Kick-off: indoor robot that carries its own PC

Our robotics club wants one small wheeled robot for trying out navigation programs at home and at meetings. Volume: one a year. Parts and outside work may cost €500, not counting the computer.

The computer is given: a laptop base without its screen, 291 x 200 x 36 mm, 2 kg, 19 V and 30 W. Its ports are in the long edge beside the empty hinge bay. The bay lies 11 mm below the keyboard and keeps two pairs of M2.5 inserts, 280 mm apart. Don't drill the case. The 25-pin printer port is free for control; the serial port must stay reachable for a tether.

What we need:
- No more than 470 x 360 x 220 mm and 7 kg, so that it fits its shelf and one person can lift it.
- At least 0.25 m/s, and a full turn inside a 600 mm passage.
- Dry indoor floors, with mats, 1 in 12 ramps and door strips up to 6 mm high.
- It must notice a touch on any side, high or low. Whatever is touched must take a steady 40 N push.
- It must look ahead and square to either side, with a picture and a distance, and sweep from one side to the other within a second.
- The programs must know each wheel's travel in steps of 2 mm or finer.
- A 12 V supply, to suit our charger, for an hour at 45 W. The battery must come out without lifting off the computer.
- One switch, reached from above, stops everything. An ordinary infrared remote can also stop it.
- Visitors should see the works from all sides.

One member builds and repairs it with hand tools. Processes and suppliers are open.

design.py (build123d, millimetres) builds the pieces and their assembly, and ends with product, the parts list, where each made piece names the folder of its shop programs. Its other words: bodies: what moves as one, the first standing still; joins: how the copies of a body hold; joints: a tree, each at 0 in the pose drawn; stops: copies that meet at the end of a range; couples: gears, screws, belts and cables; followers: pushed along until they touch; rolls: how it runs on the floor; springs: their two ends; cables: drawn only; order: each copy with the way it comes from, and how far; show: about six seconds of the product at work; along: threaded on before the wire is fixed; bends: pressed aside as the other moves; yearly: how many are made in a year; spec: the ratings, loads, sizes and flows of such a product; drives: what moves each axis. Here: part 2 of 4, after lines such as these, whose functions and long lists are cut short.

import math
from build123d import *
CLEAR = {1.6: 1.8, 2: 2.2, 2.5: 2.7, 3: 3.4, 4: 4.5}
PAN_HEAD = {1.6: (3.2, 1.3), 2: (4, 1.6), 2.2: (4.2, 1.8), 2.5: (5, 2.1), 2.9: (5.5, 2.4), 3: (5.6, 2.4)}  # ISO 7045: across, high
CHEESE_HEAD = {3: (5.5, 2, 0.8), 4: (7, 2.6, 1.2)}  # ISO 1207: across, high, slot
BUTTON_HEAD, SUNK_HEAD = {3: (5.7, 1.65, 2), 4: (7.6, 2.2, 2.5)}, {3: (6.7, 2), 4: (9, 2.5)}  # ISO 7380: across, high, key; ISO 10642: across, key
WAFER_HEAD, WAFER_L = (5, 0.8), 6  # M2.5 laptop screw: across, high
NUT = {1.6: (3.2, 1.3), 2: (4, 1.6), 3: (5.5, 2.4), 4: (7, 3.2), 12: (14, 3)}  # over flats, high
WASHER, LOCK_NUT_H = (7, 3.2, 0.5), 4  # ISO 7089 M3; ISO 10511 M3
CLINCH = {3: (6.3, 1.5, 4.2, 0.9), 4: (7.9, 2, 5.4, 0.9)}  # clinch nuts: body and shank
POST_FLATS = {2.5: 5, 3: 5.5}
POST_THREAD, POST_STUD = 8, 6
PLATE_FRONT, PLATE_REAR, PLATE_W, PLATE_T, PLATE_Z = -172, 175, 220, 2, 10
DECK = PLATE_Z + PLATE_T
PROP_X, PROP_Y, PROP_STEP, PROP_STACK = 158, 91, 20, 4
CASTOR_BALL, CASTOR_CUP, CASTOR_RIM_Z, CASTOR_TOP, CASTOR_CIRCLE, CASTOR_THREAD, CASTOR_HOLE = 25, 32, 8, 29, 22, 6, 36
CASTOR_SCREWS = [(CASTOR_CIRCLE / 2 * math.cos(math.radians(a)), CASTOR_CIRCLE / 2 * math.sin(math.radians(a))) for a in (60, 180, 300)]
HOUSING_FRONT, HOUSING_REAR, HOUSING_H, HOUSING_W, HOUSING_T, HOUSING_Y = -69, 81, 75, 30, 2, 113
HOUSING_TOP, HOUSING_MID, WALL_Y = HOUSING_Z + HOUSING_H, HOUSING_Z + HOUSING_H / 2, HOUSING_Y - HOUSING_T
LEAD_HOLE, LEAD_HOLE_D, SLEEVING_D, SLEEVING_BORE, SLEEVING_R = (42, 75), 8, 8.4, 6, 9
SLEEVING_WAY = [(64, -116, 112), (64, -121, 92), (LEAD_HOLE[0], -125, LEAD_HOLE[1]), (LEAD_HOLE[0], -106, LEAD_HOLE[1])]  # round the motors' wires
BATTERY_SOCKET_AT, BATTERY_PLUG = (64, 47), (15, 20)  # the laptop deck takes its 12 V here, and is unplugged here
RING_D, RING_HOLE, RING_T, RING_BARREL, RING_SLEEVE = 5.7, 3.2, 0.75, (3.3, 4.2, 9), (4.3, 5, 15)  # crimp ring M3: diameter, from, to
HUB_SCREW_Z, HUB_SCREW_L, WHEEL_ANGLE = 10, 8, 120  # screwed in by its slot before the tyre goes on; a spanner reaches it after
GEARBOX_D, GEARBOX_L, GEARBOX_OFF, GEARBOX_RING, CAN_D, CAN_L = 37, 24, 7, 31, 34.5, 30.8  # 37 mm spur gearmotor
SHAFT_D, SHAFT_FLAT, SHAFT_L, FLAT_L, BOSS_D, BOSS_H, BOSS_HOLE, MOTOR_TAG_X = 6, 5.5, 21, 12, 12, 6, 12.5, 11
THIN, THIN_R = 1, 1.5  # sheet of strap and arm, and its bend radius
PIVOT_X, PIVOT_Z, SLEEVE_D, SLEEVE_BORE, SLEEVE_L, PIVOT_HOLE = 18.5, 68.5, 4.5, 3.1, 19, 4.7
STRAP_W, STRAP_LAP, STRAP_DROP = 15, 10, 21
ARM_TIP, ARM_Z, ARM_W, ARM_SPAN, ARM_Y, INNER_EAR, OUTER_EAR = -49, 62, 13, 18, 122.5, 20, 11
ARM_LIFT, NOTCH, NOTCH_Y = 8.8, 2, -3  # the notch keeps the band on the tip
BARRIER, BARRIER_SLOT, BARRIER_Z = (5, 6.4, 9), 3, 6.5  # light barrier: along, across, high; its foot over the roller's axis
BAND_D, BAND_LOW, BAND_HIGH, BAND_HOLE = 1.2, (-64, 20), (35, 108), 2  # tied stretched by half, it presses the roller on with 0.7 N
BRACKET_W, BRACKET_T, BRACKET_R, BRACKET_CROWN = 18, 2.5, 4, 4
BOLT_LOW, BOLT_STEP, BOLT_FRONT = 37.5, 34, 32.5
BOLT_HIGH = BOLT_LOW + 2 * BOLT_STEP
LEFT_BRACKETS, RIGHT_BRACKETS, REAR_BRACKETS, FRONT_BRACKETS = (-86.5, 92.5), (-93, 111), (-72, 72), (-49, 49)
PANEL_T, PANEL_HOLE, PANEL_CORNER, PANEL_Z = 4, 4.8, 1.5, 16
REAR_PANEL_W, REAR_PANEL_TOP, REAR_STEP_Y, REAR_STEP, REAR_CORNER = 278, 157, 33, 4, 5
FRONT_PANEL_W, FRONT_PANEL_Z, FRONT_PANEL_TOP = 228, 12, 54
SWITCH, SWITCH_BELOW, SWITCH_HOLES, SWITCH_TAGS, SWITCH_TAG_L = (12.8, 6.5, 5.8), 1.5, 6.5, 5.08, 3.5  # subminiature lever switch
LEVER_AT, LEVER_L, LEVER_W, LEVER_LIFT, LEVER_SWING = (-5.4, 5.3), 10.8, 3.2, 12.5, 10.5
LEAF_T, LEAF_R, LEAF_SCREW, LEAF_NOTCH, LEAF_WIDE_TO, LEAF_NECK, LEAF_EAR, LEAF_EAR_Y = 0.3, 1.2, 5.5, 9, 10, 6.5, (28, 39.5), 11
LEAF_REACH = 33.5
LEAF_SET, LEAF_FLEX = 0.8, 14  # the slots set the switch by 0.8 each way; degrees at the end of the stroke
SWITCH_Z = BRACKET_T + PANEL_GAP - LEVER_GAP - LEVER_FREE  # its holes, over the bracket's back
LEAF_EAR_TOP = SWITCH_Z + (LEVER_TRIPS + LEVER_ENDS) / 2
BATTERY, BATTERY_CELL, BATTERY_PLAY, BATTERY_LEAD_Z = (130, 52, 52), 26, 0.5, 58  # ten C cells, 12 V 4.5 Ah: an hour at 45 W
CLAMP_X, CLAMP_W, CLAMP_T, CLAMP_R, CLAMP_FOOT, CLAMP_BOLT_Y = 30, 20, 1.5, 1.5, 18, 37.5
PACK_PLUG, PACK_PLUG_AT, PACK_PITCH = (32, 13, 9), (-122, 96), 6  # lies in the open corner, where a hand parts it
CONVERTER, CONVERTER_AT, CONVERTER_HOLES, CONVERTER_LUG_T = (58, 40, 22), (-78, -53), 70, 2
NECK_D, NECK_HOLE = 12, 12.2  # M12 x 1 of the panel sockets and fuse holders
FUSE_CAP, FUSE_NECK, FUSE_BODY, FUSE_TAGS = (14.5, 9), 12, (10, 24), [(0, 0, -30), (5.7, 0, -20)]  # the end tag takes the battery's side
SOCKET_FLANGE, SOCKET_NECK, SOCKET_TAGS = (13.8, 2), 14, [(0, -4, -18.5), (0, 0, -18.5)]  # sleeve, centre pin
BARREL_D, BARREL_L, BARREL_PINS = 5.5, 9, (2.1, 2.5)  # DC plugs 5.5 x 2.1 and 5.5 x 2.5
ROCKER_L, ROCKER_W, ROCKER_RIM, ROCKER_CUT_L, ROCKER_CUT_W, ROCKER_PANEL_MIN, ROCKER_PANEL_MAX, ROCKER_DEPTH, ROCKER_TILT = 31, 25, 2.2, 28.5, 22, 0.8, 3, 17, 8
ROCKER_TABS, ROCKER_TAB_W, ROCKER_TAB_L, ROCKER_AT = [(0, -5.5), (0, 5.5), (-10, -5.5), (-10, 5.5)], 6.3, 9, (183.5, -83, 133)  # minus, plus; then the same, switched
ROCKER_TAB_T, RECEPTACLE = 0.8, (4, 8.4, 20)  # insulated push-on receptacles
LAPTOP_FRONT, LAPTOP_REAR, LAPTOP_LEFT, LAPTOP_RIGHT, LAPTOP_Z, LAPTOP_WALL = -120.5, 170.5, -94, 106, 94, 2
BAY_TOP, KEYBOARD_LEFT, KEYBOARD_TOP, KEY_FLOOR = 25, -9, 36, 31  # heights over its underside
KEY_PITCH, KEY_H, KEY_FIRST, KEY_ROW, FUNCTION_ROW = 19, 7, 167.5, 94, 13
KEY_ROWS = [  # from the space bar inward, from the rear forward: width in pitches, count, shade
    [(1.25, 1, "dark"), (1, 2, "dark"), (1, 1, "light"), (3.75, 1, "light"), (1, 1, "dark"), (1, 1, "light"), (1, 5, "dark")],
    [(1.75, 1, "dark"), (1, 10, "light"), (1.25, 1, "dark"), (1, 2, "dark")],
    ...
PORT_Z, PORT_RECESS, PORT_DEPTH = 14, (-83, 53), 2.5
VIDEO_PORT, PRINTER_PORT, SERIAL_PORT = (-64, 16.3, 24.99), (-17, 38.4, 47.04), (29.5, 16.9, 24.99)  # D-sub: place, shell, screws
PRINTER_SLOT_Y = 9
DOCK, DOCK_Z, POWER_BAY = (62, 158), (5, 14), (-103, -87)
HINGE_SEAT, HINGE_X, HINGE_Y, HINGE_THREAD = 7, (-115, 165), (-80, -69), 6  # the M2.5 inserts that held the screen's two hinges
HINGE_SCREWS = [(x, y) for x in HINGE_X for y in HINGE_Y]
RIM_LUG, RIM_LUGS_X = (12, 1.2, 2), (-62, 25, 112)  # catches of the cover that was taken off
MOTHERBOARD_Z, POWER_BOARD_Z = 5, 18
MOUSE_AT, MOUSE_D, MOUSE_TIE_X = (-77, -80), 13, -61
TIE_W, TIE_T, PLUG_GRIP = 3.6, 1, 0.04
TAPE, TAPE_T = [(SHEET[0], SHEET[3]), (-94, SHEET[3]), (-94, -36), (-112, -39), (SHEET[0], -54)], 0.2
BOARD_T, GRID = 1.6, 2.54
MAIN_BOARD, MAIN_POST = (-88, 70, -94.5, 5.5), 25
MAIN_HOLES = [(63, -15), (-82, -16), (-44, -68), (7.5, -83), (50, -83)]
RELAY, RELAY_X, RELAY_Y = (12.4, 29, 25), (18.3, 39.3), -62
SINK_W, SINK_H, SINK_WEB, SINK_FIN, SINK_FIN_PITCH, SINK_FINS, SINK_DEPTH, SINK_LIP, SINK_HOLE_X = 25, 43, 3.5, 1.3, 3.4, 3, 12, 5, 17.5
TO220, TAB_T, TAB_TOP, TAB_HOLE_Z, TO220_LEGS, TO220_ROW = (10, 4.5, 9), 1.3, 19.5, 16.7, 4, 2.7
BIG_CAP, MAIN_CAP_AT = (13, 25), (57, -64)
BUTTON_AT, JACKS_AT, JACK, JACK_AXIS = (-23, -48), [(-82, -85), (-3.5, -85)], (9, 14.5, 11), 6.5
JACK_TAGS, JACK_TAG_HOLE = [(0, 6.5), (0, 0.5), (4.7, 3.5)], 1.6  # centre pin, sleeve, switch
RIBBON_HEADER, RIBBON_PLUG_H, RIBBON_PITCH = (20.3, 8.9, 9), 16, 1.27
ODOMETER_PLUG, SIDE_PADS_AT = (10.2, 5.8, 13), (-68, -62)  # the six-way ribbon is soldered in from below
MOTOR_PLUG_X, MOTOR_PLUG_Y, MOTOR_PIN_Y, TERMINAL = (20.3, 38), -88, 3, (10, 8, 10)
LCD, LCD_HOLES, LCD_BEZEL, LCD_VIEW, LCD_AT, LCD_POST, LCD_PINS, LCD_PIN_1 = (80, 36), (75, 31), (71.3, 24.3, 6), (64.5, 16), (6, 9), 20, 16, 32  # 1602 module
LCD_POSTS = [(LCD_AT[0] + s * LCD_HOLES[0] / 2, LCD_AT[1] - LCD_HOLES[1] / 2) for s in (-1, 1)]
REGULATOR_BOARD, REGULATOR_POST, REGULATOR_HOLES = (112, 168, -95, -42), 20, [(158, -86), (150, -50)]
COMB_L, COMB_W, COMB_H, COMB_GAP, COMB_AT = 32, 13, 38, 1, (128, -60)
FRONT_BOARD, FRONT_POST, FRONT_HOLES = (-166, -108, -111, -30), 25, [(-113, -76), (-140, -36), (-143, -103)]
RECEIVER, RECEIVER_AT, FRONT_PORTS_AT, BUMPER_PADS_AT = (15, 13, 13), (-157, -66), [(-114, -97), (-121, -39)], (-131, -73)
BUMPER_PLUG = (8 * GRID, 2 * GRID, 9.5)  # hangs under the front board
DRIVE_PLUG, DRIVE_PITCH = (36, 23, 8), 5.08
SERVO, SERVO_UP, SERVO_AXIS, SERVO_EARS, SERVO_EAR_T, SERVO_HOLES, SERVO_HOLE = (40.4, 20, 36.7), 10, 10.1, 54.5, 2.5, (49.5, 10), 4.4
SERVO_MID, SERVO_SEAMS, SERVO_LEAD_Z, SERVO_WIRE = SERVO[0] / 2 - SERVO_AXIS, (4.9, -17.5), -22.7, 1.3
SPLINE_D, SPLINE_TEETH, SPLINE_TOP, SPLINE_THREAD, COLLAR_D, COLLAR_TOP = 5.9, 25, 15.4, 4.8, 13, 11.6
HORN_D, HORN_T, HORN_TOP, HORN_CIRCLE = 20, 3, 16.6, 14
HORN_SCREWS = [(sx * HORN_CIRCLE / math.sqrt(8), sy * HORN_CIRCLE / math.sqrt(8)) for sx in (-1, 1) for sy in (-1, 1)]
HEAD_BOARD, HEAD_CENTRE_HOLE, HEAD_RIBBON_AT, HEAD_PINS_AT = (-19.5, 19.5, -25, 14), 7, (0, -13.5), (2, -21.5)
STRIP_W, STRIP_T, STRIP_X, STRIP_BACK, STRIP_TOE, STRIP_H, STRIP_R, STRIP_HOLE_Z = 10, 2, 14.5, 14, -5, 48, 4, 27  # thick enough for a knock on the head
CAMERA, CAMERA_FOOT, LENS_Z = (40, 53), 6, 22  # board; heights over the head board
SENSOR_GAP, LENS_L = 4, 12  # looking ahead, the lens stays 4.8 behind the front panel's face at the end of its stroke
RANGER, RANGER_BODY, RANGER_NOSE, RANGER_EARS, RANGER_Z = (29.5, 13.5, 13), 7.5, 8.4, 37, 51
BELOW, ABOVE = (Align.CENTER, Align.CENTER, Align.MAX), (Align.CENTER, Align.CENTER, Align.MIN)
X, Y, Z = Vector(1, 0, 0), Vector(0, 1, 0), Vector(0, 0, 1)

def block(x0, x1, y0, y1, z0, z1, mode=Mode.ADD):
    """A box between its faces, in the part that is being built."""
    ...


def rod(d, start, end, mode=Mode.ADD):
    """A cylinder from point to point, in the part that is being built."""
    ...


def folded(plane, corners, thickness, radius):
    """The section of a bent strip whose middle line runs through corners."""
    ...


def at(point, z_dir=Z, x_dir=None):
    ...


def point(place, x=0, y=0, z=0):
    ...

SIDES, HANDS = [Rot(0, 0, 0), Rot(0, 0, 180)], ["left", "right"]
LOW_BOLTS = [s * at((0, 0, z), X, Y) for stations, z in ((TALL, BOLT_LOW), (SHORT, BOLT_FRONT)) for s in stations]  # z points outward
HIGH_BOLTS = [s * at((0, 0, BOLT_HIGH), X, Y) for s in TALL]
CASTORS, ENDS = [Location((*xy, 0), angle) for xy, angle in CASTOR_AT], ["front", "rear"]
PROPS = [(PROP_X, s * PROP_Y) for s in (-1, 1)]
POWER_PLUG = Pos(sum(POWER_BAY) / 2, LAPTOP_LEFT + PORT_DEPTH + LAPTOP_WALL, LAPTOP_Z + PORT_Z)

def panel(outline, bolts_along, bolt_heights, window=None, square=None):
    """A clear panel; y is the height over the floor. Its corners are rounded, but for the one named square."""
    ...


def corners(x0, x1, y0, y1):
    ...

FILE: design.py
def make_rear_panel():
    half, top, low = REAR_PANEL_W / 2, REAR_PANEL_TOP, REAR_PANEL_TOP - REAR_STEP
    outline = [(-half, PANEL_Z), (half, PANEL_Z), (half, low), (REAR_STEP_Y + REAR_STEP, low), (REAR_STEP_Y, top), (REAR_CORNER - half, top), (-half, top - REAR_CORNER)]
    return panel(outline, REAR_BRACKETS, (BOLT_LOW, BOLT_HIGH))


def make_front_panel():
    return panel(corners(-FRONT_PANEL_W / 2, FRONT_PANEL_W / 2, FRONT_PANEL_Z, FRONT_PANEL_TOP), FRONT_BRACKETS, (BOLT_FRONT,))


def leaf_ear_line():
    return [(-BRACKET_W / 2, -LEAF_T / 2), (-LEAF_EAR_Y - LEAF_T / 2, -LEAF_T / 2), (-LEAF_EAR_Y - LEAF_T / 2, LEAF_EAR_TOP)]


def leaf_blank():
    """The leaf's flat part. Its screws lie on x = 0; the notch clears a tall bracket's nut, the large hole a short one's bolt."""
    half, tail = BRACKET_W / 2, LEAF_SCREW - BRACKET_W / 2
    with BuildSketch() as blank:
        Polygon((tail, -half), (LEAF_EAR[1], -half), (LEAF_EAR[1], LEAF_NECK - half), (LEAF_EAR[0], LEAF_NECK - half), (LEAF_WIDE_TO, half), (tail, half), align=None)
        fillet([v for v in blank.vertices() if (v.X, v.Y) != (LEAF_EAR[1], -half)], 1.5)
        for d, places in ((LEAF_NOTCH, [(-LEAF_SCREW, 0)]), (CLEAR[4], [(LEAF_SCREW, 0)]), (CLEAR[2], [(0, -LEAF_SCREW), (0, LEAF_SCREW)])):
            with Locations(*places):
                Circle(d / 2, mode=Mode.SUBTRACT)
    return blank.sketch


def make_switch_leaf():
    """The bracket's back lies on z = 0, and the ear reaches round its edge toward the panel."""
    with BuildPart() as leaf:
        extrude(leaf_blank(), LEAF_T, dir=-Z)
        extrude(folded(Plane.YZ.offset(LEAF_EAR[0]), leaf_ear_line(), LEAF_T, LEAF_R), LEAF_EAR[1] - LEAF_EAR[0], dir=X)
        with BuildSketch(Plane.XZ.offset(LEAF_EAR_Y)):
            with Locations(*[(LEAF_REACH + s * SWITCH_HOLES / 2, SWITCH_Z) for s in (-1, 1)]):
                SlotCenterToCenter(2 * LEAF_SET, CLEAR[1.6], rotation=90)
        extrude(amount=LEAF_T, mode=Mode.SUBTRACT)
    return leaf.part


# ---- Boards, heat sinks and the head's strips
def board(edges, *drilled):
    with BuildPart() as laminate:
        block(*edges, 0, BOARD_T)
        for d, places in drilled:
            with Locations(*places):
                Hole(d / 2)
    return laminate.part


MAIN_DRILLED, REGULATOR_DRILLED, FRONT_DRILLED = [(3.2, MAIN_HOLES), (CLEAR[2.5], LCD_POSTS)], [(3.2, REGULATOR_HOLES)], [(3.2, FRONT_HOLES)]
HEAD_DRILLED = [(HEAD_CENTRE_HOLE, [(0, 0)]), (3.2, HORN_SCREWS), (CLEAR[2], [(s * STRIP_X, 0) for s in (-1, 1)])]


def make_main_board():
    return board(MAIN_BOARD, *MAIN_DRILLED, (JACK_TAG_HOLE, [(x + u, y + v) for x, y in JACKS_AT for u, v in JACK_TAGS]))


def make_regulator_board():
    return board(REGULATOR_BOARD, *REGULATOR_DRILLED)


def make_front_board():
    return board(FRONT_BOARD, *FRONT_DRILLED)


def make_head_board():
    return board(HEAD_BOARD, *HEAD_DRILLED)


def make_driver_sink():
    with BuildPart() as sink:
        with BuildSketch():
            Rectangle(SINK_W, SINK_WEB, align=(Align.MIN, Align.CENTER))
            with Locations(*[(k * SINK_FIN_PITCH, 0) for k in range(SINK_FINS)]):
                Rectangle(SINK_FIN, SINK_DEPTH, align=(Align.MIN, Align.CENTER))
            with Locations((SINK_W, 0)):
                Rectangle(SINK_FIN, SINK_LIP, align=(Align.MAX, Align.CENTER))
        extrude(amount=SINK_H)
        with Locations(at((SINK_HOLE_X, 0, TAB_HOLE_Z), Y)):
            Hole(1.5)  # M3 for the TO-220 tab
    return sink.part


def make_regulator_sink():
    with BuildPart() as sink:
        with BuildSketch():
            Rectangle(SINK_WEB, COMB_L, align=(Align.MIN, Align.CENTER))
            with Locations(*[(0, s * ((COMB_L - SINK_FIN) / 2 - k * (SINK_FIN_PITCH + 1))) for k in range(SINK_FINS) for s in (-1, 1)]):
                Rectangle(COMB_W, SINK_FIN, align=(Align.MIN, Align.CENTER))
        extrude(amount=COMB_H)
        with Locations(at((0, 0, TAB_HOLE_Z), X)):
            Hole(1.5)  # M3 for the TO-220 tab
    return sink.part


def head_strip_line():
    return [(STRIP_TOE, STRIP_T / 2), (STRIP_BACK - STRIP_T / 2, STRIP_T / 2), (STRIP_BACK - STRIP_T / 2, STRIP_H)]


def make_head_strip():
    with BuildPart() as strip:
        extrude(folded(Plane.XZ, head_strip_line(), STRIP_T, STRIP_R), STRIP_W / 2, both=True)
        Hole(CLEAR[2] / 2)
        with Locations(at((STRIP_BACK, 0, STRIP_HOLE_Z), X)):
            Hole(CLEAR[2] / 2)
    return strip.part


# ---- Bought fasteners
def make_pan_screw(d, length):
    across, high = PAN_HEAD[d]
    with BuildPart() as screw:
        Cylinder(across / 2, high, align=ABOVE)
        fillet(screw.edges().group_by(Axis.Z)[-1], high * 0.55)
        Cylinder(d / 2, length, align=BELOW)
        chamfer(screw.edges().group_by(Axis.Z)[0], d * 0.12)
        with Locations(Location((0, 0, high)), Location((0, 0, high), 90)):
            Box(across * 0.5, d * 0.2, high, mode=Mode.SUBTRACT)
    return screw.part


def make_slotted_screw(d, length):
    across, high, slot = CHEESE_HEAD[d]
    with BuildPart() as screw:
        Cylinder(across / 2, high, align=ABOVE)
        chamfer(screw.edges().group_by(Axis.Z)[-1], 0.3)
        Cylinder(d / 2, length, align=BELOW)
        chamfer(screw.edges().group_by(Axis.Z)[0], d * 0.12)
        with Locations(Location((0, 0, high), 30)):
            Box(across, slot, high * 0.9, mode=Mode.SUBTRACT)
    return screw.part


def make_button_screw(d, length):
    across, high, key = BUTTON_HEAD[d]
    with BuildPart() as screw:
        with BuildSketch(Plane.XZ):
            with BuildLine():
                dome = RadiusArc((across / 2, 0.15 * high), (0.2 * across, high), -0.6 * across)
                Polyline(dome @ 1, (0, high), (0, -length), (0.38 * d, -length), (d / 2, 0.12 * d - length), (d / 2, 0), (across / 2, 0), dome @ 0)
            make_face()
        revolve(axis=Axis.Z)
        with BuildSketch(Plane.XY.offset(high)):
            RegularPolygon(key / 2, 6, major_radius=False)
        extrude(amount=-0.7 * high, mode=Mode.SUBTRACT)
    return screw.part


def make_sunk_screw(d, length):
    across, key = SUNK_HEAD[d]
    with BuildPart() as screw:
        Cylinder(d / 2, length, align=BELOW)
        chamfer(screw.edges().group_by(Axis.Z)[0], d * 0.1)
        Cone(d / 2, across / 2, (across - d) / 2, align=BELOW)
        with BuildSketch():
            RegularPolygon(key / 2, 6, major_radius=False)
        extrude(amount=-0.45 * d, mode=Mode.SUBTRACT)
    return screw.part


def make_wafer_screw():
    across, high = WAFER_HEAD
    with BuildPart() as screw:
        Cylinder(across / 2, high, align=ABOVE)
        Cylinder(1.25, WAFER_L, align=BELOW)
        chamfer(screw.edges().group_by(Axis.Z)[0], 0.3)
        with Locations(Location((0, 0, high)), Location((0, 0, high), 90)):
            Box(across * 0.5, 0.5, high * 1.5, mode=Mode.SUBTRACT)
    return screw.part


def make_hub_screw():
    _, high, slot = CHEESE_HEAD[3]
    with BuildPart() as screw:
        with BuildSketch():
            RegularPolygon(NUT[3][0] / 2, 6, major_radius=False)
        extrude(amount=high)
        Cylinder(1.5, HUB_SCREW_L, align=BELOW)
        chamfer(screw.edges().group_by(Axis.Z)[0], 0.36)
        with Locations((0, 0, high)):
            Box(slot, NUT[3][0], high * 0.9, mode=Mode.SUBTRACT)
    return screw.part


def make_nut(d):
    flats, high = NUT[d]
    with BuildPart() as nut:
        with BuildSketch():
            RegularPolygon(flats / 2, 6, major_radius=False)
        extrude(amount=high)
        Hole(d / 2)
    return nut.part


def make_lock_nut():
    nut = make_nut(3)
    with BuildPart() as lock_nut:
        add(nut)
        Cone(NUT[3][0] / 2, 2.2, LOCK_NUT_H, align=ABOVE)
        Hole(1.5)
    return lock_nut.part


def make_clinch_nut(d):
    body, high, shank, deep = CLINCH[d]
    with BuildPart() as nut:
        Cylinder(body / 2, high, align=ABOVE)
        Cylinder(shank / 2, deep, align=BELOW)
        Hole(d / 2)
    return nut.part


def make_washer():
    with BuildPart() as washer:
        Cylinder(WASHER[0] / 2, WASHER[2], align=ABOVE)
        Hole(WASHER[1] / 2)
    return washer.part


def make_standoff(d, length, stud=False):
    with BuildPart() as post:
        with BuildSketch():
            RegularPolygon(POST_FLATS[d] / 2, 6, major_radius=False)
        extrude(amount=length)
        with Locations((0, 0, length)):
            Cylinder(d / 2, POST_THREAD, align=BELOW, mode=Mode.SUBTRACT)
        if stud:
            Cylinder(d / 2, POST_STUD, align=BELOW)
        else:
            Cylinder(d / 2, POST_THREAD, align=ABOVE, mode=Mode.SUBTRACT)
    return post.part


def make_dowel(d, length):
    with BuildPart() as pin:
        Cylinder(d / 2, length, align=ABOVE)
        chamfer(pin.edges().filter_by(GeomType.CIRCLE), d / 10)
    return pin.part


def make_cable_tie(width, height, radius):
    """Drawn shut about x, round a bundle of that section, with its head at -y."""
    with BuildPart() as tie:
        with BuildSketch(Plane.YZ):
            RectangleRounded(width + 2 * TIE_T, height + 2 * TIE_T, radius + TIE_T)
            RectangleRounded(width, height, radius, mode=Mode.SUBTRACT)
        extrude(amount=TIE_W / 2, both=True)
        block(-2.7, 2.7, -width / 2 - 4.2, -width / 2, 0, 5)
    return tie.part


def make_elastic_band():
    """From the housing's lower corner over the arm's tip and the strap to the housing's top, knotted at both ends."""
    r, over = BAND_D / 2, HOUSING_TOP + THIN + BAND_D / 2 + 0.1
    way = [(BAND_LOW[0], -WALL_Y, BAND_LOW[1]), (BAND_LOW[0], -HOUSING_Y - 1, BAND_LOW[1]), (ARM_TIP + NOTCH - r, NOTCH_Y - ARM_Y, ARM_Z + THIN + r - 0.1),
           (PIVOT_X - STRAP_W / 2 - r, -HOUSING_Y - 6, over), (PIVOT_X + STRAP_W / 2, -HOUSING_Y, over), (BAND_HIGH[0], -BAND_HIGH[1], over),
           (BAND_HIGH[0], -BAND_HIGH[1], HOUSING_TOP - HOUSING_T)]
    with BuildPart() as band:
        with BuildLine() as path:
            FilletPolyline(*way, radius=BAND_D)
        with BuildSketch(Plane(way[0], z_dir=-Y)):
            Circle(r)
        sweep(path=path.wire())
        rod(3.2, way[0], Vector(way[0]) + 2.5 * Y)  # knots
        rod(3.2, way[-1], Vector(way[-1]) - 2.5 * Z)
    return band.part


def make_sleeving():
    with BuildPart() as sleeving:
        with BuildLine() as path:
            FilletPolyline(*SLEEVING_WAY, radius=SLEEVING_R)
        with BuildSketch(Plane(SLEEVING_WAY[-1], z_dir=Y)):
            Circle(SLEEVING_D / 2)
            Circle(SLEEVING_BORE / 2, mode=Mode.SUBTRACT)
        sweep(path=path.wire())
    return sleeving.part


def make_tape():
    with BuildPart() as tape:
        with BuildSketch():
            Polygon(*TAPE, align=None)
        extrude(amount=TAPE_T, dir=Z)
    return tape.part


# ---- Bought drives
def make_gearmotor():
    end = -GEARBOX_L - CAN_L
    with BuildPart() as motor:
        with Locations((0, -GEARBOX_OFF, 0)):
            Cylinder(GEARBOX_D / 2, GEARBOX_L, align=BELOW)
            Cylinder(CAN_D / 2, -end, align=BELOW)
            fillet(motor.edges().filter_by(GeomType.CIRCLE).group_by(Axis.Z)[0], 2)
            Cylinder(5, 2.5 - end, align=BELOW)  # rear bearing
            with PolarLocations(GEARBOX_RING / 2, 6, 30):
                Cylinder(1.5, 3.6, align=BELOW, mode=Mode.SUBTRACT)
        Cylinder(BOSS_D / 2, BOSS_H, align=ABOVE)  # holds the shaft's bronze bush
        Cylinder(SHAFT_D / 2 + 0.03, 2 * BOSS_H, mode=Mode.SUBTRACT)
        with Locations((-MOTOR_TAG_X, -GEARBOX_OFF, end), (MOTOR_TAG_X, -GEARBOX_OFF, end)):
            Box(0.5, 3, 6, align=BELOW)
    return motor.part


def make_gearmotor_shaft():
    with BuildPart() as shaft:
        rod(SHAFT_D - 0.02, (0, 0, 0.1 - BOSS_H), (0, 0, SHAFT_L))
        chamfer(shaft.edges().group_by(Axis.Z)[-1], 0.5)
        block(-SHAFT_D, SHAFT_D, SHAFT_FLAT - SHAFT_D / 2, SHAFT_D, SHAFT_L - FLAT_L, SHAFT_L, Mode.SUBTRACT)
    return shaft.part


def make_castor_cup():
    """Its origin lies on the floor; the rollers inside it are not drawn."""
    with BuildPart() as cup:
        rod(CASTOR_CUP, (0, 0, CASTOR_RIM_Z), (0, 0, CASTOR_TOP))
        chamfer(cup.edges().group_by(Axis.Z)[0], 3)
        with Locations((0, 0, CASTOR_BALL / 2)):
            Sphere(CASTOR_BALL / 2 + 0.1, mode=Mode.SUBTRACT)
        with Locations(*[(*xy, CASTOR_TOP) for xy in CASTOR_SCREWS]):
            Hole(1.5, CASTOR_THREAD)
    return cup.part


def make_castor_ball():
    with BuildPart() as ball:
        Sphere(CASTOR_BALL / 2)
    return ball.part


def make_servo_case():
    """The ears' underside lies on z = 0, the output on the z axis, the lead leaves at +x."""
    length, width, _ = SERVO
    with BuildPart() as case:
        with Locations((-SERVO_MID, 0, SERVO_UP)):
            Box(*SERVO, align=BELOW)
        fillet(case.edges().filter_by(Axis.Z), 1)
        for z in SERVO_SEAMS:
            with BuildSketch(Plane((-SERVO_MID, 0, z))):
                Rectangle(length + 1, width + 1)
                Rectangle(length - 0.5, width - 0.5, mode=Mode.SUBTRACT)
            extrude(amount=0.25, mode=Mode.SUBTRACT)
        with BuildSketch(Plane((-SERVO_MID, 0, 0))):
            RectangleRounded(SERVO_EARS, width, 1.6)
            with GridLocations(*SERVO_HOLES, 2, 2):
                Circle(SERVO_HOLE / 2, mode=Mode.SUBTRACT)
        extrude(amount=SERVO_EAR_T)
        rod(COLLAR_D, (0, 0, SERVO_UP), (0, 0, COLLAR_TOP))
        rod(10, (-8, 0, SERVO_UP), (-8, 0, COLLAR_TOP))  # cover of the last gear
        with Locations((0, 0, COLLAR_TOP)):
            Hole(SPLINE_D / 2 + 0.2, 2)
        with Locations((SERVO_AXIS, 0, SERVO_LEAD_Z)):
            Box(3, 3 * SERVO_WIRE + 0.6, SERVO_WIRE + 0.6, mode=Mode.SUBTRACT)
    return case.part


def make_servo_output():
    with BuildPart() as output:
        rod(SPLINE_D, (0, 0, COLLAR_TOP - 2), (0, 0, SPLINE_TOP))
        with Locations((0, 0, SPLINE_TOP)):
            with PolarLocations(SPLINE_D / 2, SPLINE_TEETH):
                Box(0.6, 0.3, SPLINE_TOP - COLLAR_TOP - 0.4, align=BELOW, mode=Mode.SUBTRACT)
            Hole(1.5, SPLINE_THREAD)
    return output.part


def make_servo_horn():
    with BuildPart() as horn:
        rod(8.3, (0, 0, COLLAR_TOP + 0.5), (0, 0, HORN_TOP))
        rod(HORN_D, (0, 0, HORN_TOP - HORN_T), (0, 0, HORN_TOP))
        rod(SPLINE_D + 0.06, (0, 0, COLLAR_TOP), (0, 0, SPLINE_TOP), Mode.SUBTRACT)  # takes the 25-tooth spline
        Hole(1.6)
        with Locations(*HORN_SCREWS):
            Hole(1.5)
    return horn.part


def make_light_barrier():
    with BuildPart() as barrier:
        Box(*BARRIER, align=ABOVE)
        Box(BARRIER[0], BARRIER_SLOT, 5, align=ABOVE, mode=Mode.SUBTRACT)
    return barrier.part


# ---- Bought switches and supply
def make_switch_case():
    length, height, thick = SWITCH
    with BuildPart() as case:
        block(-length / 2, length / 2, -SWITCH_BELOW, height - SWITCH_BELOW, 0, thick)
        chamfer(case.edges().filter_by(Axis.Z), 0.4)
        with GridLocations(SWITCH_HOLES, 0, 2, 1):
            Hole(1)
        with BuildSketch(Plane.XY.offset(thick - 1.2)):
            with Locations((0, height / 2 - SWITCH_BELOW)):
                Rectangle(length, height)
                Rectangle(length - 0.4, height - 0.4, mode=Mode.SUBTRACT)
        extrude(amount=0.15, mode=Mode.SUBTRACT)  # joint of case and cover
        with Locations((-1.5, 3.6, thick / 2)):
            Box(2.5, 2.8, 1.7, mode=Mode.SUBTRACT)  # the plunger's guide
        with Locations((*LEVER_AT, thick / 2)):
            Cylinder(0.65, LEVER_W + 0.2, mode=Mode.SUBTRACT)
        with Locations(*[(k * SWITCH_TAGS, -SWITCH_BELOW - SWITCH_TAG_L / 2, thick / 2) for k in (-1, 0, 1)]):
            Box(0.5, SWITCH_TAG_L, 1.2)
    return case.part


def make_switch_lever():
    with BuildPart() as lever:
        with Locations(Location((*LEVER_AT, SWITCH[2] / 2), LEVER_LIFT)):
            Cylinder(0.6, LEVER_W)
            Box(LEVER_L, 0.3, LEVER_W, align=(Align.MIN, Align.CENTER, Align.CENTER))
        rod(1.6, (-1.5, 4, SWITCH[2] / 2), (-1.5, 6.1, SWITCH[2] / 2))  # plunger
    return lever.part


def make_rocker_housing():
    with BuildPart() as housing:
        with Locations((0, 0, ROCKER_RIM / 2)):
            Box(ROCKER_L, ROCKER_W, ROCKER_RIM)
        fillet(housing.edges().filter_by(Axis.Z), 1)
        chamfer(housing.faces().sort_by(Axis.Z)[-1].edges(), 0.5)
        with Locations((0, 0, -ROCKER_DEPTH / 2)):
            Box(ROCKER_CUT_L - 0.3, ROCKER_CUT_W - 0.3, ROCKER_DEPTH)
        with BuildSketch(Plane.XZ):  # snap wedges at both ends; their slopes take every panel thickness
            end = ROCKER_CUT_L / 2 - 0.2
            Polygon((end, -ROCKER_PANEL_MIN), (end + 0.75, -ROCKER_PANEL_MAX - 0.4), (end, -ROCKER_DEPTH * 0.65), align=None)
            mirror(about=Plane.YZ)
        extrude(amount=ROCKER_CUT_W * 0.22, both=True)
        with Locations((0, 0, -2.5 - ROCKER_L / 10)):  # well for the rocker
            Box(ROCKER_CUT_L - 2.3, ROCKER_CUT_W - 1.7, ROCKER_L, align=(Align.CENTER, Align.CENTER, Align.MIN), mode=Mode.SUBTRACT)
        with Locations(Location((0, 0, ROCKER_RIM / 2), (90, 0, 0))):
            Cylinder(0.65, ROCKER_CUT_W - 0.8, mode=Mode.SUBTRACT)  # the rocker's pivots snap in here
        with Locations(*[(x, y, -ROCKER_DEPTH - ROCKER_TAB_L / 2) for x, y in ROCKER_TABS]):
            Box(ROCKER_TAB_T, ROCKER_TAB_W, ROCKER_TAB_L)
        with Locations(*[Location((x, y, -ROCKER_DEPTH - ROCKER_TAB_L * 0.6), (0, 90, 0)) for x, y in ROCKER_TABS]):
            Cylinder(ROCKER_TAB_W / 7, 2, mode=Mode.SUBTRACT)
    return housing.part


def make_rocker():
    r, slope = ROCKER_CUT_L / 2 - 1.3, math.tan(math.radians(ROCKER_TILT))
    top = ROCKER_RIM / 2 + 0.3  # height of the V's bottom above the pivot
    with BuildPart() as level:
        with BuildSketch(Plane.XZ):
            Circle(r)
            Polygon((0, top), (r, top + r * slope), (r, -2), (-r, -2), (-r, top + r * slope), align=None, mode=Mode.INTERSECT)
        extrude(amount=ROCKER_CUT_W / 2 - 1, both=True)
        with Locations(Location((0, 0, 0), (90, 0, 0))):
            Cylinder(0.6, ROCKER_CUT_W - 0.9)
        with BuildSketch(Plane(Location((0.55 * r, 0, top + 0.55 * r * slope), (0, -ROCKER_TILT, 0)))):
            Rectangle(r * 0.4, 0.6)  # I: on
        extrude(amount=-0.2, mode=Mode.SUBTRACT)
        with BuildSketch(Plane(Location((-0.55 * r, 0, top + 0.55 * r * slope), (0, ROCKER_TILT, 0)))):
            Circle(r * 0.2)  # O: off
            Circle(r * 0.2 - 0.5, mode=Mode.SUBTRACT)
        extrude(amount=-0.2, mode=Mode.SUBTRACT)
    with BuildPart() as rocker:
        with Locations(Location((0, 0, ROCKER_RIM / 2), (0, -ROCKER_TILT, 0))):
            add(level.part)
    return rocker.part


def make_battery():
    with BuildPart() as battery:
        with BuildSketch():
            RectangleRounded(*BATTERY[:2], BATTERY_CELL / 2)
        extrude(amount=BATTERY[2])
        fillet(battery.edges().group_by(Axis.Z)[-1], CLAMP_R + 0.2)
    return battery.part


def make_pack_plug():
    """The battery's keyed two-pole plug in its cable socket."""
    length, width, high = PACK_PLUG
    with BuildPart() as pair:
        Box(*PACK_PLUG, align=ABOVE)
        chamfer(pair.edges().filter_by(Axis.X).group_by(Axis.Z)[-1].sort_by(Axis.Y)[0], 2.5)  # key
        block(-6, 6, -2, 2, high, high + 2)  # latch
        with Locations(*[at((0, s * PACK_PITCH / 2, high / 2), X) for s in (-1, 1)]):
            Hole(1.2)
    return pair.part

def make_receptacle():
    with BuildPart() as receptacle:
        Box(*RECEPTACLE, align=BELOW)
        fillet(receptacle.edges().filter_by(Axis.Z), 1)
        Box(ROCKER_TAB_T - PLUG_GRIP, ROCKER_TAB_W - PLUG_GRIP, ROCKER_TAB_L, align=BELOW, mode=Mode.SUBTRACT)
    return receptacle.part


def make_earth_ring():
    d, start, end = RING_BARREL
    with BuildPart() as ring:
        Cylinder(RING_D / 2, RING_T, align=ABOVE)
        block(0, start + 0.6, -1.4, 1.4, 0, RING_T)
        Hole(RING_HOLE / 2)
        rod(d, (start, 0, d / 2 + 0.01), (end, 0, d / 2 + 0.01))
        rod(d - 2 * RING_T, (start, 0, d / 2 + 0.05), (end, 0, d / 2 + 0.05), Mode.SUBTRACT)
    return ring.part


def make_earth_sleeve():
    (d, start, end), middle = RING_SLEEVE, RING_BARREL[0] / 2 + 0.01
    with BuildPart() as sleeve:
        rod(d, (start, 0, middle), (end, 0, middle))
        rod(RING_BARREL[0] + 0.06, (start, 0, middle), (end, 0, middle), Mode.SUBTRACT)
    return sleeve.part


def make_converter():
    length, width, height = CONVERTER
    with BuildPart() as converter:
        Box(length, width, height, align=ABOVE)
        with Locations((0, 0, height)):
            with GridLocations(0, 5, 1, 7):
                Box(length, 2.5, 8, mode=Mode.SUBTRACT)
        Box(CONVERTER_HOLES + 8, 14, CONVERTER_LUG_T, align=ABOVE)
        with GridLocations(CONVERTER_HOLES, 0, 2, 1):
            Hole(CLEAR[3] / 2)
    return converter.part


def make_fuse_holder():
    """For a 5 x 20 fuse under a bayonet cap; the panel's face lies on z = 0."""
    (cap_d, cap_h), (body_d, body_l), (end, side) = FUSE_CAP, FUSE_BODY, FUSE_TAGS
    with BuildPart() as holder:
        Cylinder(cap_d / 2, 2, align=ABOVE)
        Cylinder(cap_d / 2 - 1.5, cap_h, align=ABOVE)
        fillet(holder.edges().group_by(Axis.Z)[-1], 1)
        with Locations((0, 0, cap_h)):
            Box(cap_d / 2, 1.2, 3, mode=Mode.SUBTRACT)
        Cylinder(NECK_D / 2, FUSE_NECK, align=BELOW)
        Cylinder(body_d / 2, body_l, align=BELOW)
        block(-1.4, 1.4, -0.25, 0.25, end[2], -body_l)
        block(0, side[0], -1.4, 1.4, side[2] - 2, side[2] + 2)
    return holder.part


def make_panel_socket(pin, bore=BARREL_D, depth=BARREL_L):
    """DC barrel socket; the panel's face lies on z = 0."""
    flange_d, flange_h = SOCKET_FLANGE
    with BuildPart() as socket:
        Cylinder(flange_d / 2, flange_h, align=ABOVE)
        chamfer(socket.edges().group_by(Axis.Z)[-1], 0.5)
        Cylinder(NECK_D / 2, SOCKET_NECK, align=BELOW)
        with Locations((0, 0, flange_h)):
            Hole(bore / 2, depth)
        rod(pin - 0.1, (0, 0, flange_h - depth), (0, 0, flange_h - 1))
        for x, y, z in SOCKET_TAGS:
            block(x - 1.1, x + 1.1, y - 0.2, y + 0.2, z, -SOCKET_NECK)
    return socket.part


def barrel(pin, way):
    """A DC plug's barrel, from the origin into its socket, in the part that is being built."""
    rod(BARREL_D + PLUG_GRIP, (0, 0, 0), way * BARREL_L)
    rod(pin, (0, 0, 0), way * BARREL_L, Mode.SUBTRACT)


def make_battery_plug():
    d, length = BATTERY_PLUG
    with BuildPart() as plug:
        Cylinder(d / 2, length, align=ABOVE)
        fillet(plug.edges().group_by(Axis.Z)[-1], 2)
        with Locations((0, 0, length)):
            Hole(2.5, 3)  # the cores leave here
        barrel(BARREL_PINS[1], -Z)
    return plug.part


def make_power_plug():
    """The laptop's angled DC plug."""
    with BuildPart() as plug:
        rod(10, (0, 0, 0), (0, -13.5, 0))
        fillet(plug.edges().group_by(Axis.Y)[0], 2)
        rod(6, (0, -9, 0), (0, -9, -12))
        barrel(BARREL_PINS[1], Y)
    return plug.part


def make_power_plug_ring():
    with BuildPart() as ring:
        rod(13, (0, -3.5, 0), (0, -5.5, 0))
        rod(10, (0, -3.5, 0), (0, -5.5, 0), Mode.SUBTRACT)
    return ring.part


# ---- The laptop base, one bought unit; its underside lies on z = 0
def hinge_seats(grow=0):
    """Outlines of the two moulded blocks at the bay's ends."""
    near, far, half = HINGE_Y[0] - HINGE_SEAT / 2 - grow, HINGE_Y[1] + HINGE_SEAT / 2 + grow, HINGE_SEAT / 2 + grow
    return [(x - half, x + half, near, far) for x in HINGE_X]


def tape_patches():
    return [(-58, -44, LAPTOP_RIGHT - 2.4, LAPTOP_RIGHT), (67, 81, LAPTOP_RIGHT - 2.4, LAPTOP_RIGHT), (LAPTOP_FRONT, LAPTOP_FRONT + 2.9, 54, 68), (LAPTOP_REAR - 2.9, LAPTOP_REAR, 40, 54)]


def make_laptop_case():
    left, right, near, far, wall = LAPTOP_FRONT, LAPTOP_REAR, LAPTOP_LEFT, LAPTOP_RIGHT, LAPTOP_WALL
    with BuildPart() as case:
        block(left, right, near, far, 0, KEYBOARD_TOP)
        fillet(case.edges().filter_by(Axis.Z), 4)
        chamfer(case.edges().group_by(Axis.Z)[-1], 0.8)
        block(left, right, near, KEYBOARD_LEFT, BAY_TOP, KEYBOARD_TOP, Mode.SUBTRACT)
        block(left + wall, right - wall, near + PORT_DEPTH + wall, far - wall, wall, KEY_FLOOR - wall, Mode.SUBTRACT)
        block(KEY_FIRST - 15 * KEY_PITCH, KEY_FIRST, KEYBOARD_LEFT + 2.5, KEY_ROW + KEY_PITCH / 2, KEY_FLOOR, KEYBOARD_TOP, Mode.SUBTRACT)
        block(*PORT_RECESS, near, near + PORT_DEPTH, PORT_Z - 9, PORT_Z + 9, Mode.SUBTRACT)
        for x in (-46, 11.5):  # ribs between the ports
            block(x - 1, x + 1, near, near + PORT_DEPTH, PORT_Z - 9, PORT_Z + 9)
        block(*DOCK, near, near + PORT_DEPTH + 1, *DOCK_Z, Mode.SUBTRACT)
        block(*POWER_BAY, near, near + PORT_DEPTH + wall, PORT_Z - 7, PORT_Z + 9, Mode.SUBTRACT)
        block(left + 4, POWER_BAY[0] - 1, near - 3, near, 3, BAY_TOP)  # hinge post
        for seat in hinge_seats():
            block(*seat, wall, BAY_TOP)
        with Locations(*[(*xy, BAY_TOP) for xy in HINGE_SCREWS]):
            Hole(1.25, HINGE_THREAD)
        with Locations(*[(x, near + RIM_LUG[1] / 2, BAY_TOP) for x in RIM_LUGS_X]):
            Box(*RIM_LUG, align=ABOVE)
        for x, y in PROPS:
            rod(10, (x, y * 0.98, DECK + PROP_STEP * PROP_STACK - LAPTOP_Z), (x, y * 0.98, 1))  # feet
        for patch in tape_patches():
            block(*patch, KEYBOARD_TOP - 1, KEYBOARD_TOP, Mode.SUBTRACT)
    return case.part


def make_laptop_keys(shade):
    with BuildPart() as keys:
        for k, row in enumerate(KEY_ROWS):
            depth = FUNCTION_ROW if k == len(KEY_ROWS) - 1 else KEY_PITCH
            x, y = KEY_FIRST, KEY_ROW - k * KEY_PITCH + (KEY_PITCH - depth) / 2
            for width, count, its_shade in row:
                if its_shade == shade:
                    with BuildSketch(Plane.XY.offset(KEY_FLOOR)):
                        with Locations(*[(x - (n + 0.5) * width * KEY_PITCH, y) for n in range(count)]):
                            RectangleRounded(width * KEY_PITCH - 0.8, depth - 0.8, 2.8)
                    extrude(amount=KEY_H, taper=17)
                x -= width * count * KEY_PITCH
    return keys.part


def make_laptop_boards():
    """Motherboard, and the power board that lies open in the hinge bay."""
    left, right, near = LAPTOP_FRONT + LAPTOP_WALL, LAPTOP_REAR - LAPTOP_WALL, LAPTOP_LEFT + PORT_DEPTH + LAPTOP_WALL
    with BuildPart() as boards:
        block(left, right, near, 5, MOTHERBOARD_Z, MOTHERBOARD_Z + BOARD_T)
        block(DOCK[0] + 8, right, near, KEYBOARD_LEFT, POWER_BOARD_Z, POWER_BOARD_Z + BOARD_T)
        block(76, 89, -76, -14, POWER_BOARD_Z, BAY_TOP + 1)  # display driver
        block(107, 117, -64, -55, POWER_BOARD_Z, BAY_TOP + 1)  # choke
        for seat in hinge_seats(0.5):
            block(*seat, 0, BAY_TOP, Mode.SUBTRACT)
    return boards.part


def d_shell(width, height):
    with BuildSketch(Plane.XZ) as shell:
        Trapezoid(width, height, 80, rotation=180)
        fillet(shell.vertices(), height / 4)
    return shell.sketch


def make_laptop_metal():
    """Port shells with their screw posts, docking port, capacitor cans, hard disk and floppy drive."""
    face, top = LAPTOP_LEFT + PORT_DEPTH, POWER_BOARD_Z + BOARD_T
    with BuildPart() as metal:
        for x, width, screws in (VIDEO_PORT, PRINTER_PORT, SERIAL_PORT):
            block(x - screws / 2 - 3, x + screws / 2 + 3, face - 0.6, face, PORT_Z - 6.2, PORT_Z + 6.2)
            extrude(Pos(x, face, PORT_Z) * d_shell(width + 1, 8.4), 4, dir=-Y)
            extrude(Pos(x, face - 0.6, PORT_Z) * d_shell(width, 7.4), 4, dir=-Y, mode=Mode.SUBTRACT)
            for s in (-1, 1):
                rod(4.6, (x + s * screws / 2, face, PORT_Z), (x + s * screws / 2, face - 4, PORT_Z))
                rod(2.4, (x + s * screws / 2, face - 1, PORT_Z), (x + s * screws / 2, face - 4, PORT_Z), Mode.SUBTRACT)
        block(DOCK[0] + 10, DOCK[1] - 10, face - 2, face + 1, DOCK_Z[0] + 3, DOCK_Z[1] - 2)
        for x in (DOCK[0] + 6, DOCK[1] - 6):
            rod(4.6, (x, face + 1, sum(DOCK_Z) / 2), (x, face - 2, sum(DOCK_Z) / 2))
        with Locations((109, -15, top), (119.5, -15, top)):
            Cylinder(4.8, 11, align=ABOVE)
        with Locations((111, -72, top)):
            Cylinder(3.2, 7, align=ABOVE)
        with Locations((81, -42, BAY_TOP + 1)):
            with GridLocations(0, 11, 1, 5):
                Cone(1.6, 0.5, 1, align=ABOVE)  # solder on the display driver
        with Locations((97.25, -24.5, BAY_TOP + 2)):
            with GridLocations(2.5, 2, 2, 10):
                Box(0.8, 0.8, 2.5, align=ABOVE)  # contacts of the screen's socket
        block(-112, -10, 12, 98, LAPTOP_WALL, 17)  # floppy drive
        block(60, 160, 25, 95, LAPTOP_WALL, 19)  # hard disk
    return metal.part


def make_laptop_black_parts():
    """Port inserts, chips, the foam strip beside the sheet, and the tape that holds the keyboard."""
    face, low, top = LAPTOP_LEFT + PORT_DEPTH - 0.6, MOTHERBOARD_Z + BOARD_T, POWER_BOARD_Z + BOARD_T
    with BuildPart() as parts:
        for x, width, _ in (VIDEO_PORT, PRINTER_PORT, SERIAL_PORT):
            extrude(Pos(x, face, PORT_Z) * d_shell(width - 0.1, 7.3), 2.6, dir=-Y)
        for x, rows in ((VIDEO_PORT[0], (5, 5, 5)), (SERIAL_PORT[0], (4, 5))):
            for k, count in enumerate(rows):
                with Locations(*[at((x + (n - (count - 1) / 2) * 2.6, face - 2.6, PORT_Z + (k - (len(rows) - 1) / 2) * 2.2), -Y) for n in range(count)]):
                    Hole(0.55, 2)
        mouth = POWER_PLUG.position - Z * LAPTOP_Z
        block(POWER_BAY[0] + 1, POWER_BAY[1] - 1, mouth.Y, mouth.Y + 12.4, low, PORT_Z + 8)  # DC socket 5.5 x 2.5
        rod(BARREL_D, mouth, mouth + Y * BARREL_L, Mode.SUBTRACT)
        rod(BARREL_PINS[1] - 0.1, mouth + Y, mouth + Y * BARREL_L)
        block(70.5, 75.5, -84, -11, top, BAY_TOP + 3)
        block(70.5, 86, -13.5, -9.2, top, KEYBOARD_TOP - 1)
        block(96, 101, -76, -50, top, BAY_TOP + 4)
        block(90, 106, -84, -77, top, BAY_TOP)
        with Locations((-20, -40, low), (25, -40, low), (-70, -45, low)):  # processor and memory
            Box(28, 28, 3, align=ABOVE)
        for patch in tape_patches():
            block(*patch, KEYBOARD_TOP - 1, KEYBOARD_TOP + 0.2)
    return parts.part


def make_laptop_sockets():
    top = POWER_BOARD_Z + BOARD_T
    with BuildPart() as sockets:
        block(91.5, 103, -38, -11, top, BAY_TOP + 5)  # for the screen that was taken off
        block(94.5, 100, -35, -14, BAY_TOP + 2, BAY_TOP + 5, Mode.SUBTRACT)
        block(102, 120, -52, -42, top, BAY_TOP - 1)
        block(90, 95.5, -52, -42, top, BAY_TOP + 1)
        block(90, 106, -89, -84.5, top, BAY_TOP - 1)
    return sockets.part


def make_laptop_flex():
    with BuildPart() as flex:
        with BuildSketch(Plane.XY.offset(BAY_TOP + 3)):
            Polygon((103, -37), (124, -46), (124, -26), (103, -20), align=None)
        extrude(amount=0.5)
    return flex.part


# ---- Bought parts on the boards
def make_relay():
    with BuildPart() as relay:
        Box(*RELAY, align=ABOVE)
        chamfer(relay.edges().group_by(Axis.Z)[-1], 0.5)
    return relay.part


def make_to220():
    width, thick, high = TO220
    with BuildPart() as part:
        block(-width / 2, width / 2, -thick, 0, TO220_LEGS, TO220_LEGS + high)
        block(-width / 2, width / 2, -TAB_T, 0, TO220_LEGS, TAB_TOP)
        with Locations(at((0, 0, TAB_HOLE_Z), Y)):
            Hole(1.8)
        with Locations(*[(k * GRID, -TO220_ROW, 0) for k in (-1, 0, 1)]):
            Box(1.2, 0.5, TO220_LEGS, align=ABOVE)
            Cone(1, 0.7, 0.6, align=ABOVE)  # solder
    return part.part


def make_capacitor(d, height):
    with BuildPart() as can:
        Cylinder(d / 2, height, align=ABOVE)
        fillet(can.edges().filter_by(GeomType.CIRCLE), d * 0.07)
        with Locations((0, 0, height)):
            Hole(d * 0.38, 0.4)
        with Locations((0, 0, d * 0.2)):
            Torus(d * 0.54, d * 0.08, mode=Mode.SUBTRACT)  # crimp
    return can.part


def make_capacitor_top():
    with BuildPart() as top:
        Cylinder(BIG_CAP[0] * 0.38 - 0.05, 0.4, align=BELOW)
        with Locations(Rot(0, 0, 20), Rot(0, 0, 110)):
            Box(BIG_CAP[0] * 0.6, 0.4, 0.4, mode=Mode.SUBTRACT)  # vent
    return top.part


def make_button():
    with BuildPart() as button:
        Box(11, 11, 6, align=ABOVE)
        fillet(button.edges().filter_by(Axis.Z), 2)
        Cylinder(4.6, 11, align=ABOVE)
        fillet(button.edges().group_by(Axis.Z)[-1], 1)
    return button.part


def make_jack():
    with BuildPart() as jack:
        Box(*JACK, align=ABOVE)
        fillet(jack.edges().group_by(Axis.Z)[-1].filter_by(Axis.Y), 3.5)
        with Locations(at((0, -JACK[1] / 2, JACK_AXIS), -Y)):
            Hole(BARREL_D / 2, BARREL_L)
    return jack.part


def make_jack_pin():
    with BuildPart() as pin:
        rod(BARREL_PINS[0] - 0.1, (0, 1 - JACK[1] / 2, JACK_AXIS), (0, BARREL_L - JACK[1] / 2, JACK_AXIS))
        fillet(pin.edges().group_by(Axis.Y)[0], 0.7)
    return pin.part


def make_angled_plug():
    with BuildPart() as plug:
        rod(11, (0, 0, 0), (0, -17, 0))
        rod(13, (0, -14, -6.4), (0, -14, 7))
        fillet(plug.edges().group_by(Axis.Z)[-1], 2)
        block(-4.5, 4.5, -24, -14, -6, 2)
        barrel(BARREL_PINS[0], Y)
    return plug.part


def make_ribbon_header():
    length, width, high = RIBBON_HEADER
    with BuildPart() as header:
        Box(length, width, high, align=ABOVE)
        block(1.2 - length / 2, length / 2 - 1.2, 1.2 - width / 2, width / 2 - 1.2, 2.5, high, Mode.SUBTRACT)
        block(-2.2, 2.2, -width, 0, 2.5, high, Mode.SUBTRACT)  # keyway
    return header.part


def make_ribbon_plug():
    length, width, _ = RIBBON_HEADER
    with BuildPart() as plug:
        block(1.2 - length / 2 - PLUG_GRIP / 2, length / 2 - 1.2 + PLUG_GRIP / 2, 1.2 - width / 2, width / 2 - 1.2, 2.5, RIBBON_PLUG_H)
        block(-1.9, 1.9, -width / 2, 0, 2.5, 9)  # key
        for y in (1.2 - width / 2, width / 2 - 1.2):
            block(-7, 7, y - 0.4, y + 0.4, 11, 11.6, Mode.SUBTRACT)
    return plug.part


def make_odometer_plug():
    """A four-pole plug on its locking header."""
    length, width, high = ODOMETER_PLUG
    with BuildPart() as plug:
        Box(*ODOMETER_PLUG, align=ABOVE)
        block(-length / 2, length / 2, -width / 2, 1 - width / 2, 8, high, Mode.SUBTRACT)
        with Locations((0, 0.5, high)):
            with GridLocations(GRID, 0, 4, 1):
                Box(1.9, 3, 4, mode=Mode.SUBTRACT)
    return plug.part


def make_terminal():
    with BuildPart() as terminal:
        Box(*TERMINAL, align=ABOVE)
        chamfer(terminal.edges().group_by(Axis.Z)[-1].filter_by(Axis.X), 1)
        with Locations(*[(s * GRID, 0, TERMINAL[2]) for s in (-1, 1)]):
            Hole(1.4, 3)
        with Locations(*[at((s * GRID, -TERMINAL[1] / 2, 4), -Y) for s in (-1, 1)]):
            Hole(1.4, 3)
    return terminal.part


def make_motor_socket():
    with BuildPart() as socket:
        block(-6, 6, -6.5, 5, 0, 9)
        block(-5, 5, -6.5, 0, 1.2, 7.8, Mode.SUBTRACT)
    return socket.part


def make_motor_plug():
    with BuildPart() as plug:
        block(-5 - PLUG_GRIP / 2, 5 + PLUG_GRIP / 2, -6.5, 0, 1.2, 7.8)
        block(-5.2, 5.2, -17, -6.5, 0, 12)
        chamfer(plug.edges().group_by(Axis.Z)[-1].filter_by(Axis.X), 1.5)
        with Locations(*[(s * GRID, -12, 12) for s in (-1, 1)]):
            Hole(1.7, 2)
    return plug.part


def make_motor_plug_grip():
    with BuildPart() as grip:
        block(-5.2, 5.2, -20, -17, 0, 7.5)
        chamfer(grip.edges().filter_by(Axis.X).group_by(Axis.Y)[0], 0.8)
        with Locations(*[at((s * GRID, -20, 4), -Y) for s in (-1, 1)]):
            Hole(1.8)
    return grip.part


def make_printer_plug():
    """25-pin D-sub plug for ribbon; its origin lies on the port's flange."""
    width = PRINTER_PORT[1]
    with BuildPart() as plug:
        block(-width / 2 - 1.6, width / 2 + 1.6, -13, -0.8, -5.5, 5.5)
        extrude(Pos(0, -0.8, 0) * d_shell(width + 1 - PLUG_GRIP, 8.4 - PLUG_GRIP), 3.2, dir=-Y, mode=Mode.SUBTRACT)
        block(-width / 2 + 1, width / 2 - 1, -13, -12, -3, 3, Mode.SUBTRACT)
        with Locations((0, -PRINTER_SLOT_Y, 0)):
            Box(25 * RIBBON_PITCH + 0.5, RIBBON_PITCH + 0.1, 11, mode=Mode.SUBTRACT)  # the ribbons are clamped here
    return plug.part


def make_printer_plug_flange():
    _, width, screws = PRINTER_PORT
    with BuildPart() as flange:
        with BuildSketch(Plane.XZ.offset(4)):
            RectangleRounded(screws + 6, 12.5, 1)
            Rectangle(width + 3.2, 11, mode=Mode.SUBTRACT)
            with GridLocations(screws, 0, 2, 1):
                Circle(1.55, mode=Mode.SUBTRACT)
        extrude(amount=0.8)
    return flange.part


def make_mouse_plug():
    with BuildPart() as plug:
        Cylinder(MOUSE_D / 2, 38, align=BELOW)
        fillet(plug.edges().group_by(Axis.Z)[0], 4.5)
        with Locations((0, 0, -10)):
            Torus(MOUSE_D / 2, 0.5, mode=Mode.SUBTRACT)
        Cylinder(4.5 + PLUG_GRIP / 2, 7, align=ABOVE)  # mini-DIN 6
    return plug.part


def make_mouse_socket():
    with BuildPart() as socket:
        Cylinder(MOUSE_D / 2, 38, align=ABOVE)
        Cylinder(4.5, 53, align=ABOVE)
        with Locations(*[(0, 0, 40 + 2.4 * k) for k in range(5)]):
            Torus(4.5, 0.7, mode=Mode.SUBTRACT)
        Cylinder(4.5, 7, align=ABOVE, mode=Mode.SUBTRACT)
    return socket.part


def make_drive_connector():
    """A mated four-pole disk-drive plug and socket."""
    length, width, thick = DRIVE_PLUG
    with BuildPart() as pair:
        Box(length, width - 2, thick - 1.4)
        block(-length / 2, 3, -width / 2, width / 2, -thick / 2, thick / 2)
        chamfer(pair.edges().filter_by(Axis.X).group_by(Axis.Z)[-1], 1.2)
        for x in (1.5, length / 2 - 1):
            block(x - 1, x + 1, -width / 2 - 1.2, width / 2 + 1.2, -2, 2)
        with Locations(*[(length / 2 - 5, (k - 1) * DRIVE_PITCH, s * (thick - 1.4) / 2) for k in range(3) for s in (-1, 1)]):
            Box(10, 1.2, 1.2, mode=Mode.SUBTRACT)
        with Locations(*[at((0, (k - 1.5) * DRIVE_PITCH, 0), X) for k in range(4)]):
            Hole(1.2)
    return pair.part


def make_wire_plug(poles):
    """A flat plug on its pin header, standing."""
    with BuildPart() as plug:
        Box(poles * GRID, GRID, 14, align=ABOVE)
        with Locations((0, -GRID / 2, 9)):
            with GridLocations(GRID, 0, poles, 1):
                Box(1.3, 0.8, 4, mode=Mode.SUBTRACT)
    return plug.part


def make_bumper_plug():
    with BuildPart() as plug:
        Box(*BUMPER_PLUG, align=BELOW)
        block(-1.9, 1.9, 0, BUMPER_PLUG[1] / 2 + 1, -6, 0)  # key
    return plug.part


def make_receiver():
    with BuildPart() as can:
        Box(*RECEIVER, align=ABOVE)
        fillet(can.edges().filter_by(Axis.Z), 1)
        with Locations((-3.5, 1.5, RECEIVER[2])):
            Hole(2.5, 3)
    return can.part


def make_display_board():
    with BuildPart() as card:
        Box(*LCD, BOARD_T, align=ABOVE)
        with GridLocations(*LCD_HOLES, 2, 2):
            Hole(CLEAR[2.5] / 2)
        with Locations(*[(LCD_PIN_1 - GRID * k, -LCD_HOLES[1] / 2) for k in range(LCD_PINS)]):
            Hole(0.5)
    return card.part


def make_display_bezel():
    with BuildPart() as bezel:
        Box(*LCD_BEZEL, align=ABOVE)
        chamfer(bezel.edges().group_by(Axis.Z)[-1], 0.5)
        Box(*LCD_VIEW, 2 * LCD_BEZEL[2], mode=Mode.SUBTRACT)
    return bezel.part


def make_display_glass():
    with BuildPart() as glass:
        Box(*LCD_VIEW, LCD_BEZEL[2] - 0.8, align=ABOVE)
    return glass.part


def make_display_header():
    with BuildPart() as header:
        Box(LCD_PINS * GRID, GRID, LCD_POST - 6, align=ABOVE)
        with GridLocations(GRID, 0, LCD_PINS, 1):
            Box(0.64, 0.64, LCD_POST + BOARD_T + 1, align=ABOVE)
        with Locations((0, 0, LCD_POST)):
            Box(LCD_PINS * GRID, GRID, GRID, align=BELOW)
    return header.part


# ---- Bought sensors of the head; the camera's origin is the head's, on top of the head board
def make_camera_board():
    width, height = CAMERA
    front = STRIP_BACK + BOARD_T
    with BuildPart() as card:
        block(-width / 2, width / 2, STRIP_BACK, front, CAMERA_FOOT, CAMERA_FOOT + height)
        block(-10, 10, front + SENSOR_GAP, front + SENSOR_GAP + BOARD_T, LENS_Z - 14, LENS_Z + 14)  # the sensor's own board
        block(-10, 10, front, front + SENSOR_GAP, LENS_Z - 14, LENS_Z - 9)
        with Locations(*[at((s * STRIP_X, 0, STRIP_HOLE_Z), Y) for s in (-1, 1)]):
            Hole(CLEAR[2] / 2)
    return card.part


def make_camera_lens():
    front = STRIP_BACK + 2 * BOARD_T + SENSOR_GAP
    with BuildPart() as lens:
        block(-8, 8, front, front + 4, LENS_Z - 8, LENS_Z + 8)
        rod(14, (0, front, LENS_Z), (0, front + LENS_L, LENS_Z))
        with Locations(at((0, front + LENS_L, LENS_Z), Y)):
            Hole(4.5, 2)
    return lens.part


def make_camera_parts():
    """The white socket and the rows of small parts on the camera's back."""
    with BuildPart() as parts:
        block(-4, 4, STRIP_BACK - 4, STRIP_BACK, 42, 47)
        with Locations((0, STRIP_BACK - 0.4, 24)):
            with Locations(*[(x, 0, z) for z in range(-16, 16, 5) for x in range(-8 + z % 2, 9, 4)]):
                Box(1, 0.8, 1.8)
    return parts.part


def make_ranger():
    """Infrared distance sensor, looking along y."""
    width, depth, height = RANGER
    with BuildPart() as ranger:
        block(-width / 2, width / 2, 0, RANGER_BODY, -height / 2, height / 2)
        block(-width / 2, width / 2, 0, depth, -RANGER_NOSE / 2, RANGER_NOSE / 2)
        with BuildSketch(Plane.XZ.offset(-1.5)):
            SlotCenterToCenter(RANGER_EARS, 7.5)
            with GridLocations(RANGER_EARS, 0, 2, 1):
                Circle(1.6, mode=Mode.SUBTRACT)
        extrude(amount=-1.5)
        with Locations(*[at((s * 10, depth, 0), Y) for s in (-1, 1)]):
            Hole(3.2, 1)
    return ranger.part


def make_ranger_board():
    """The tongue of the sensor's board, which carries its socket."""
    with BuildPart() as tongue:
        block(-5, 5, 0.8, 2, RANGER[2] / 2, RANGER[2] / 2 + 5.5)
    return tongue.part


def make_ranger_socket():
    with BuildPart() as socket:
        block(-5, 5, 2, 7, RANGER[2] / 2, RANGER[2] / 2 + 7)
        block(-1, 1, 2, 7, RANGER[2] / 2 + 4.5, RANGER[2] / 2 + 7, Mode.SUBTRACT)
    return socket.part


def under(xy, z=PLATE_Z):
    """A screw that is driven upward, or a nut that hangs, at that height."""
    return at((*tuple(xy)[:2], z), -Z, X)


def over(xy, z):
    return Pos(*tuple(xy)[:2], z)


def on_wall(xz, y=HOUSING_Y, way=-Y):
    return at((xz[0], -y, xz[1]), way, X)


def both(*places):
    return [side * place for side in SIDES for place in places]


BOLTS = LOW_BOLTS + HIGH_BOLTS
BALLS = [point(castor, 0, 0, CASTOR_BALL / 2) for castor in CASTORS]
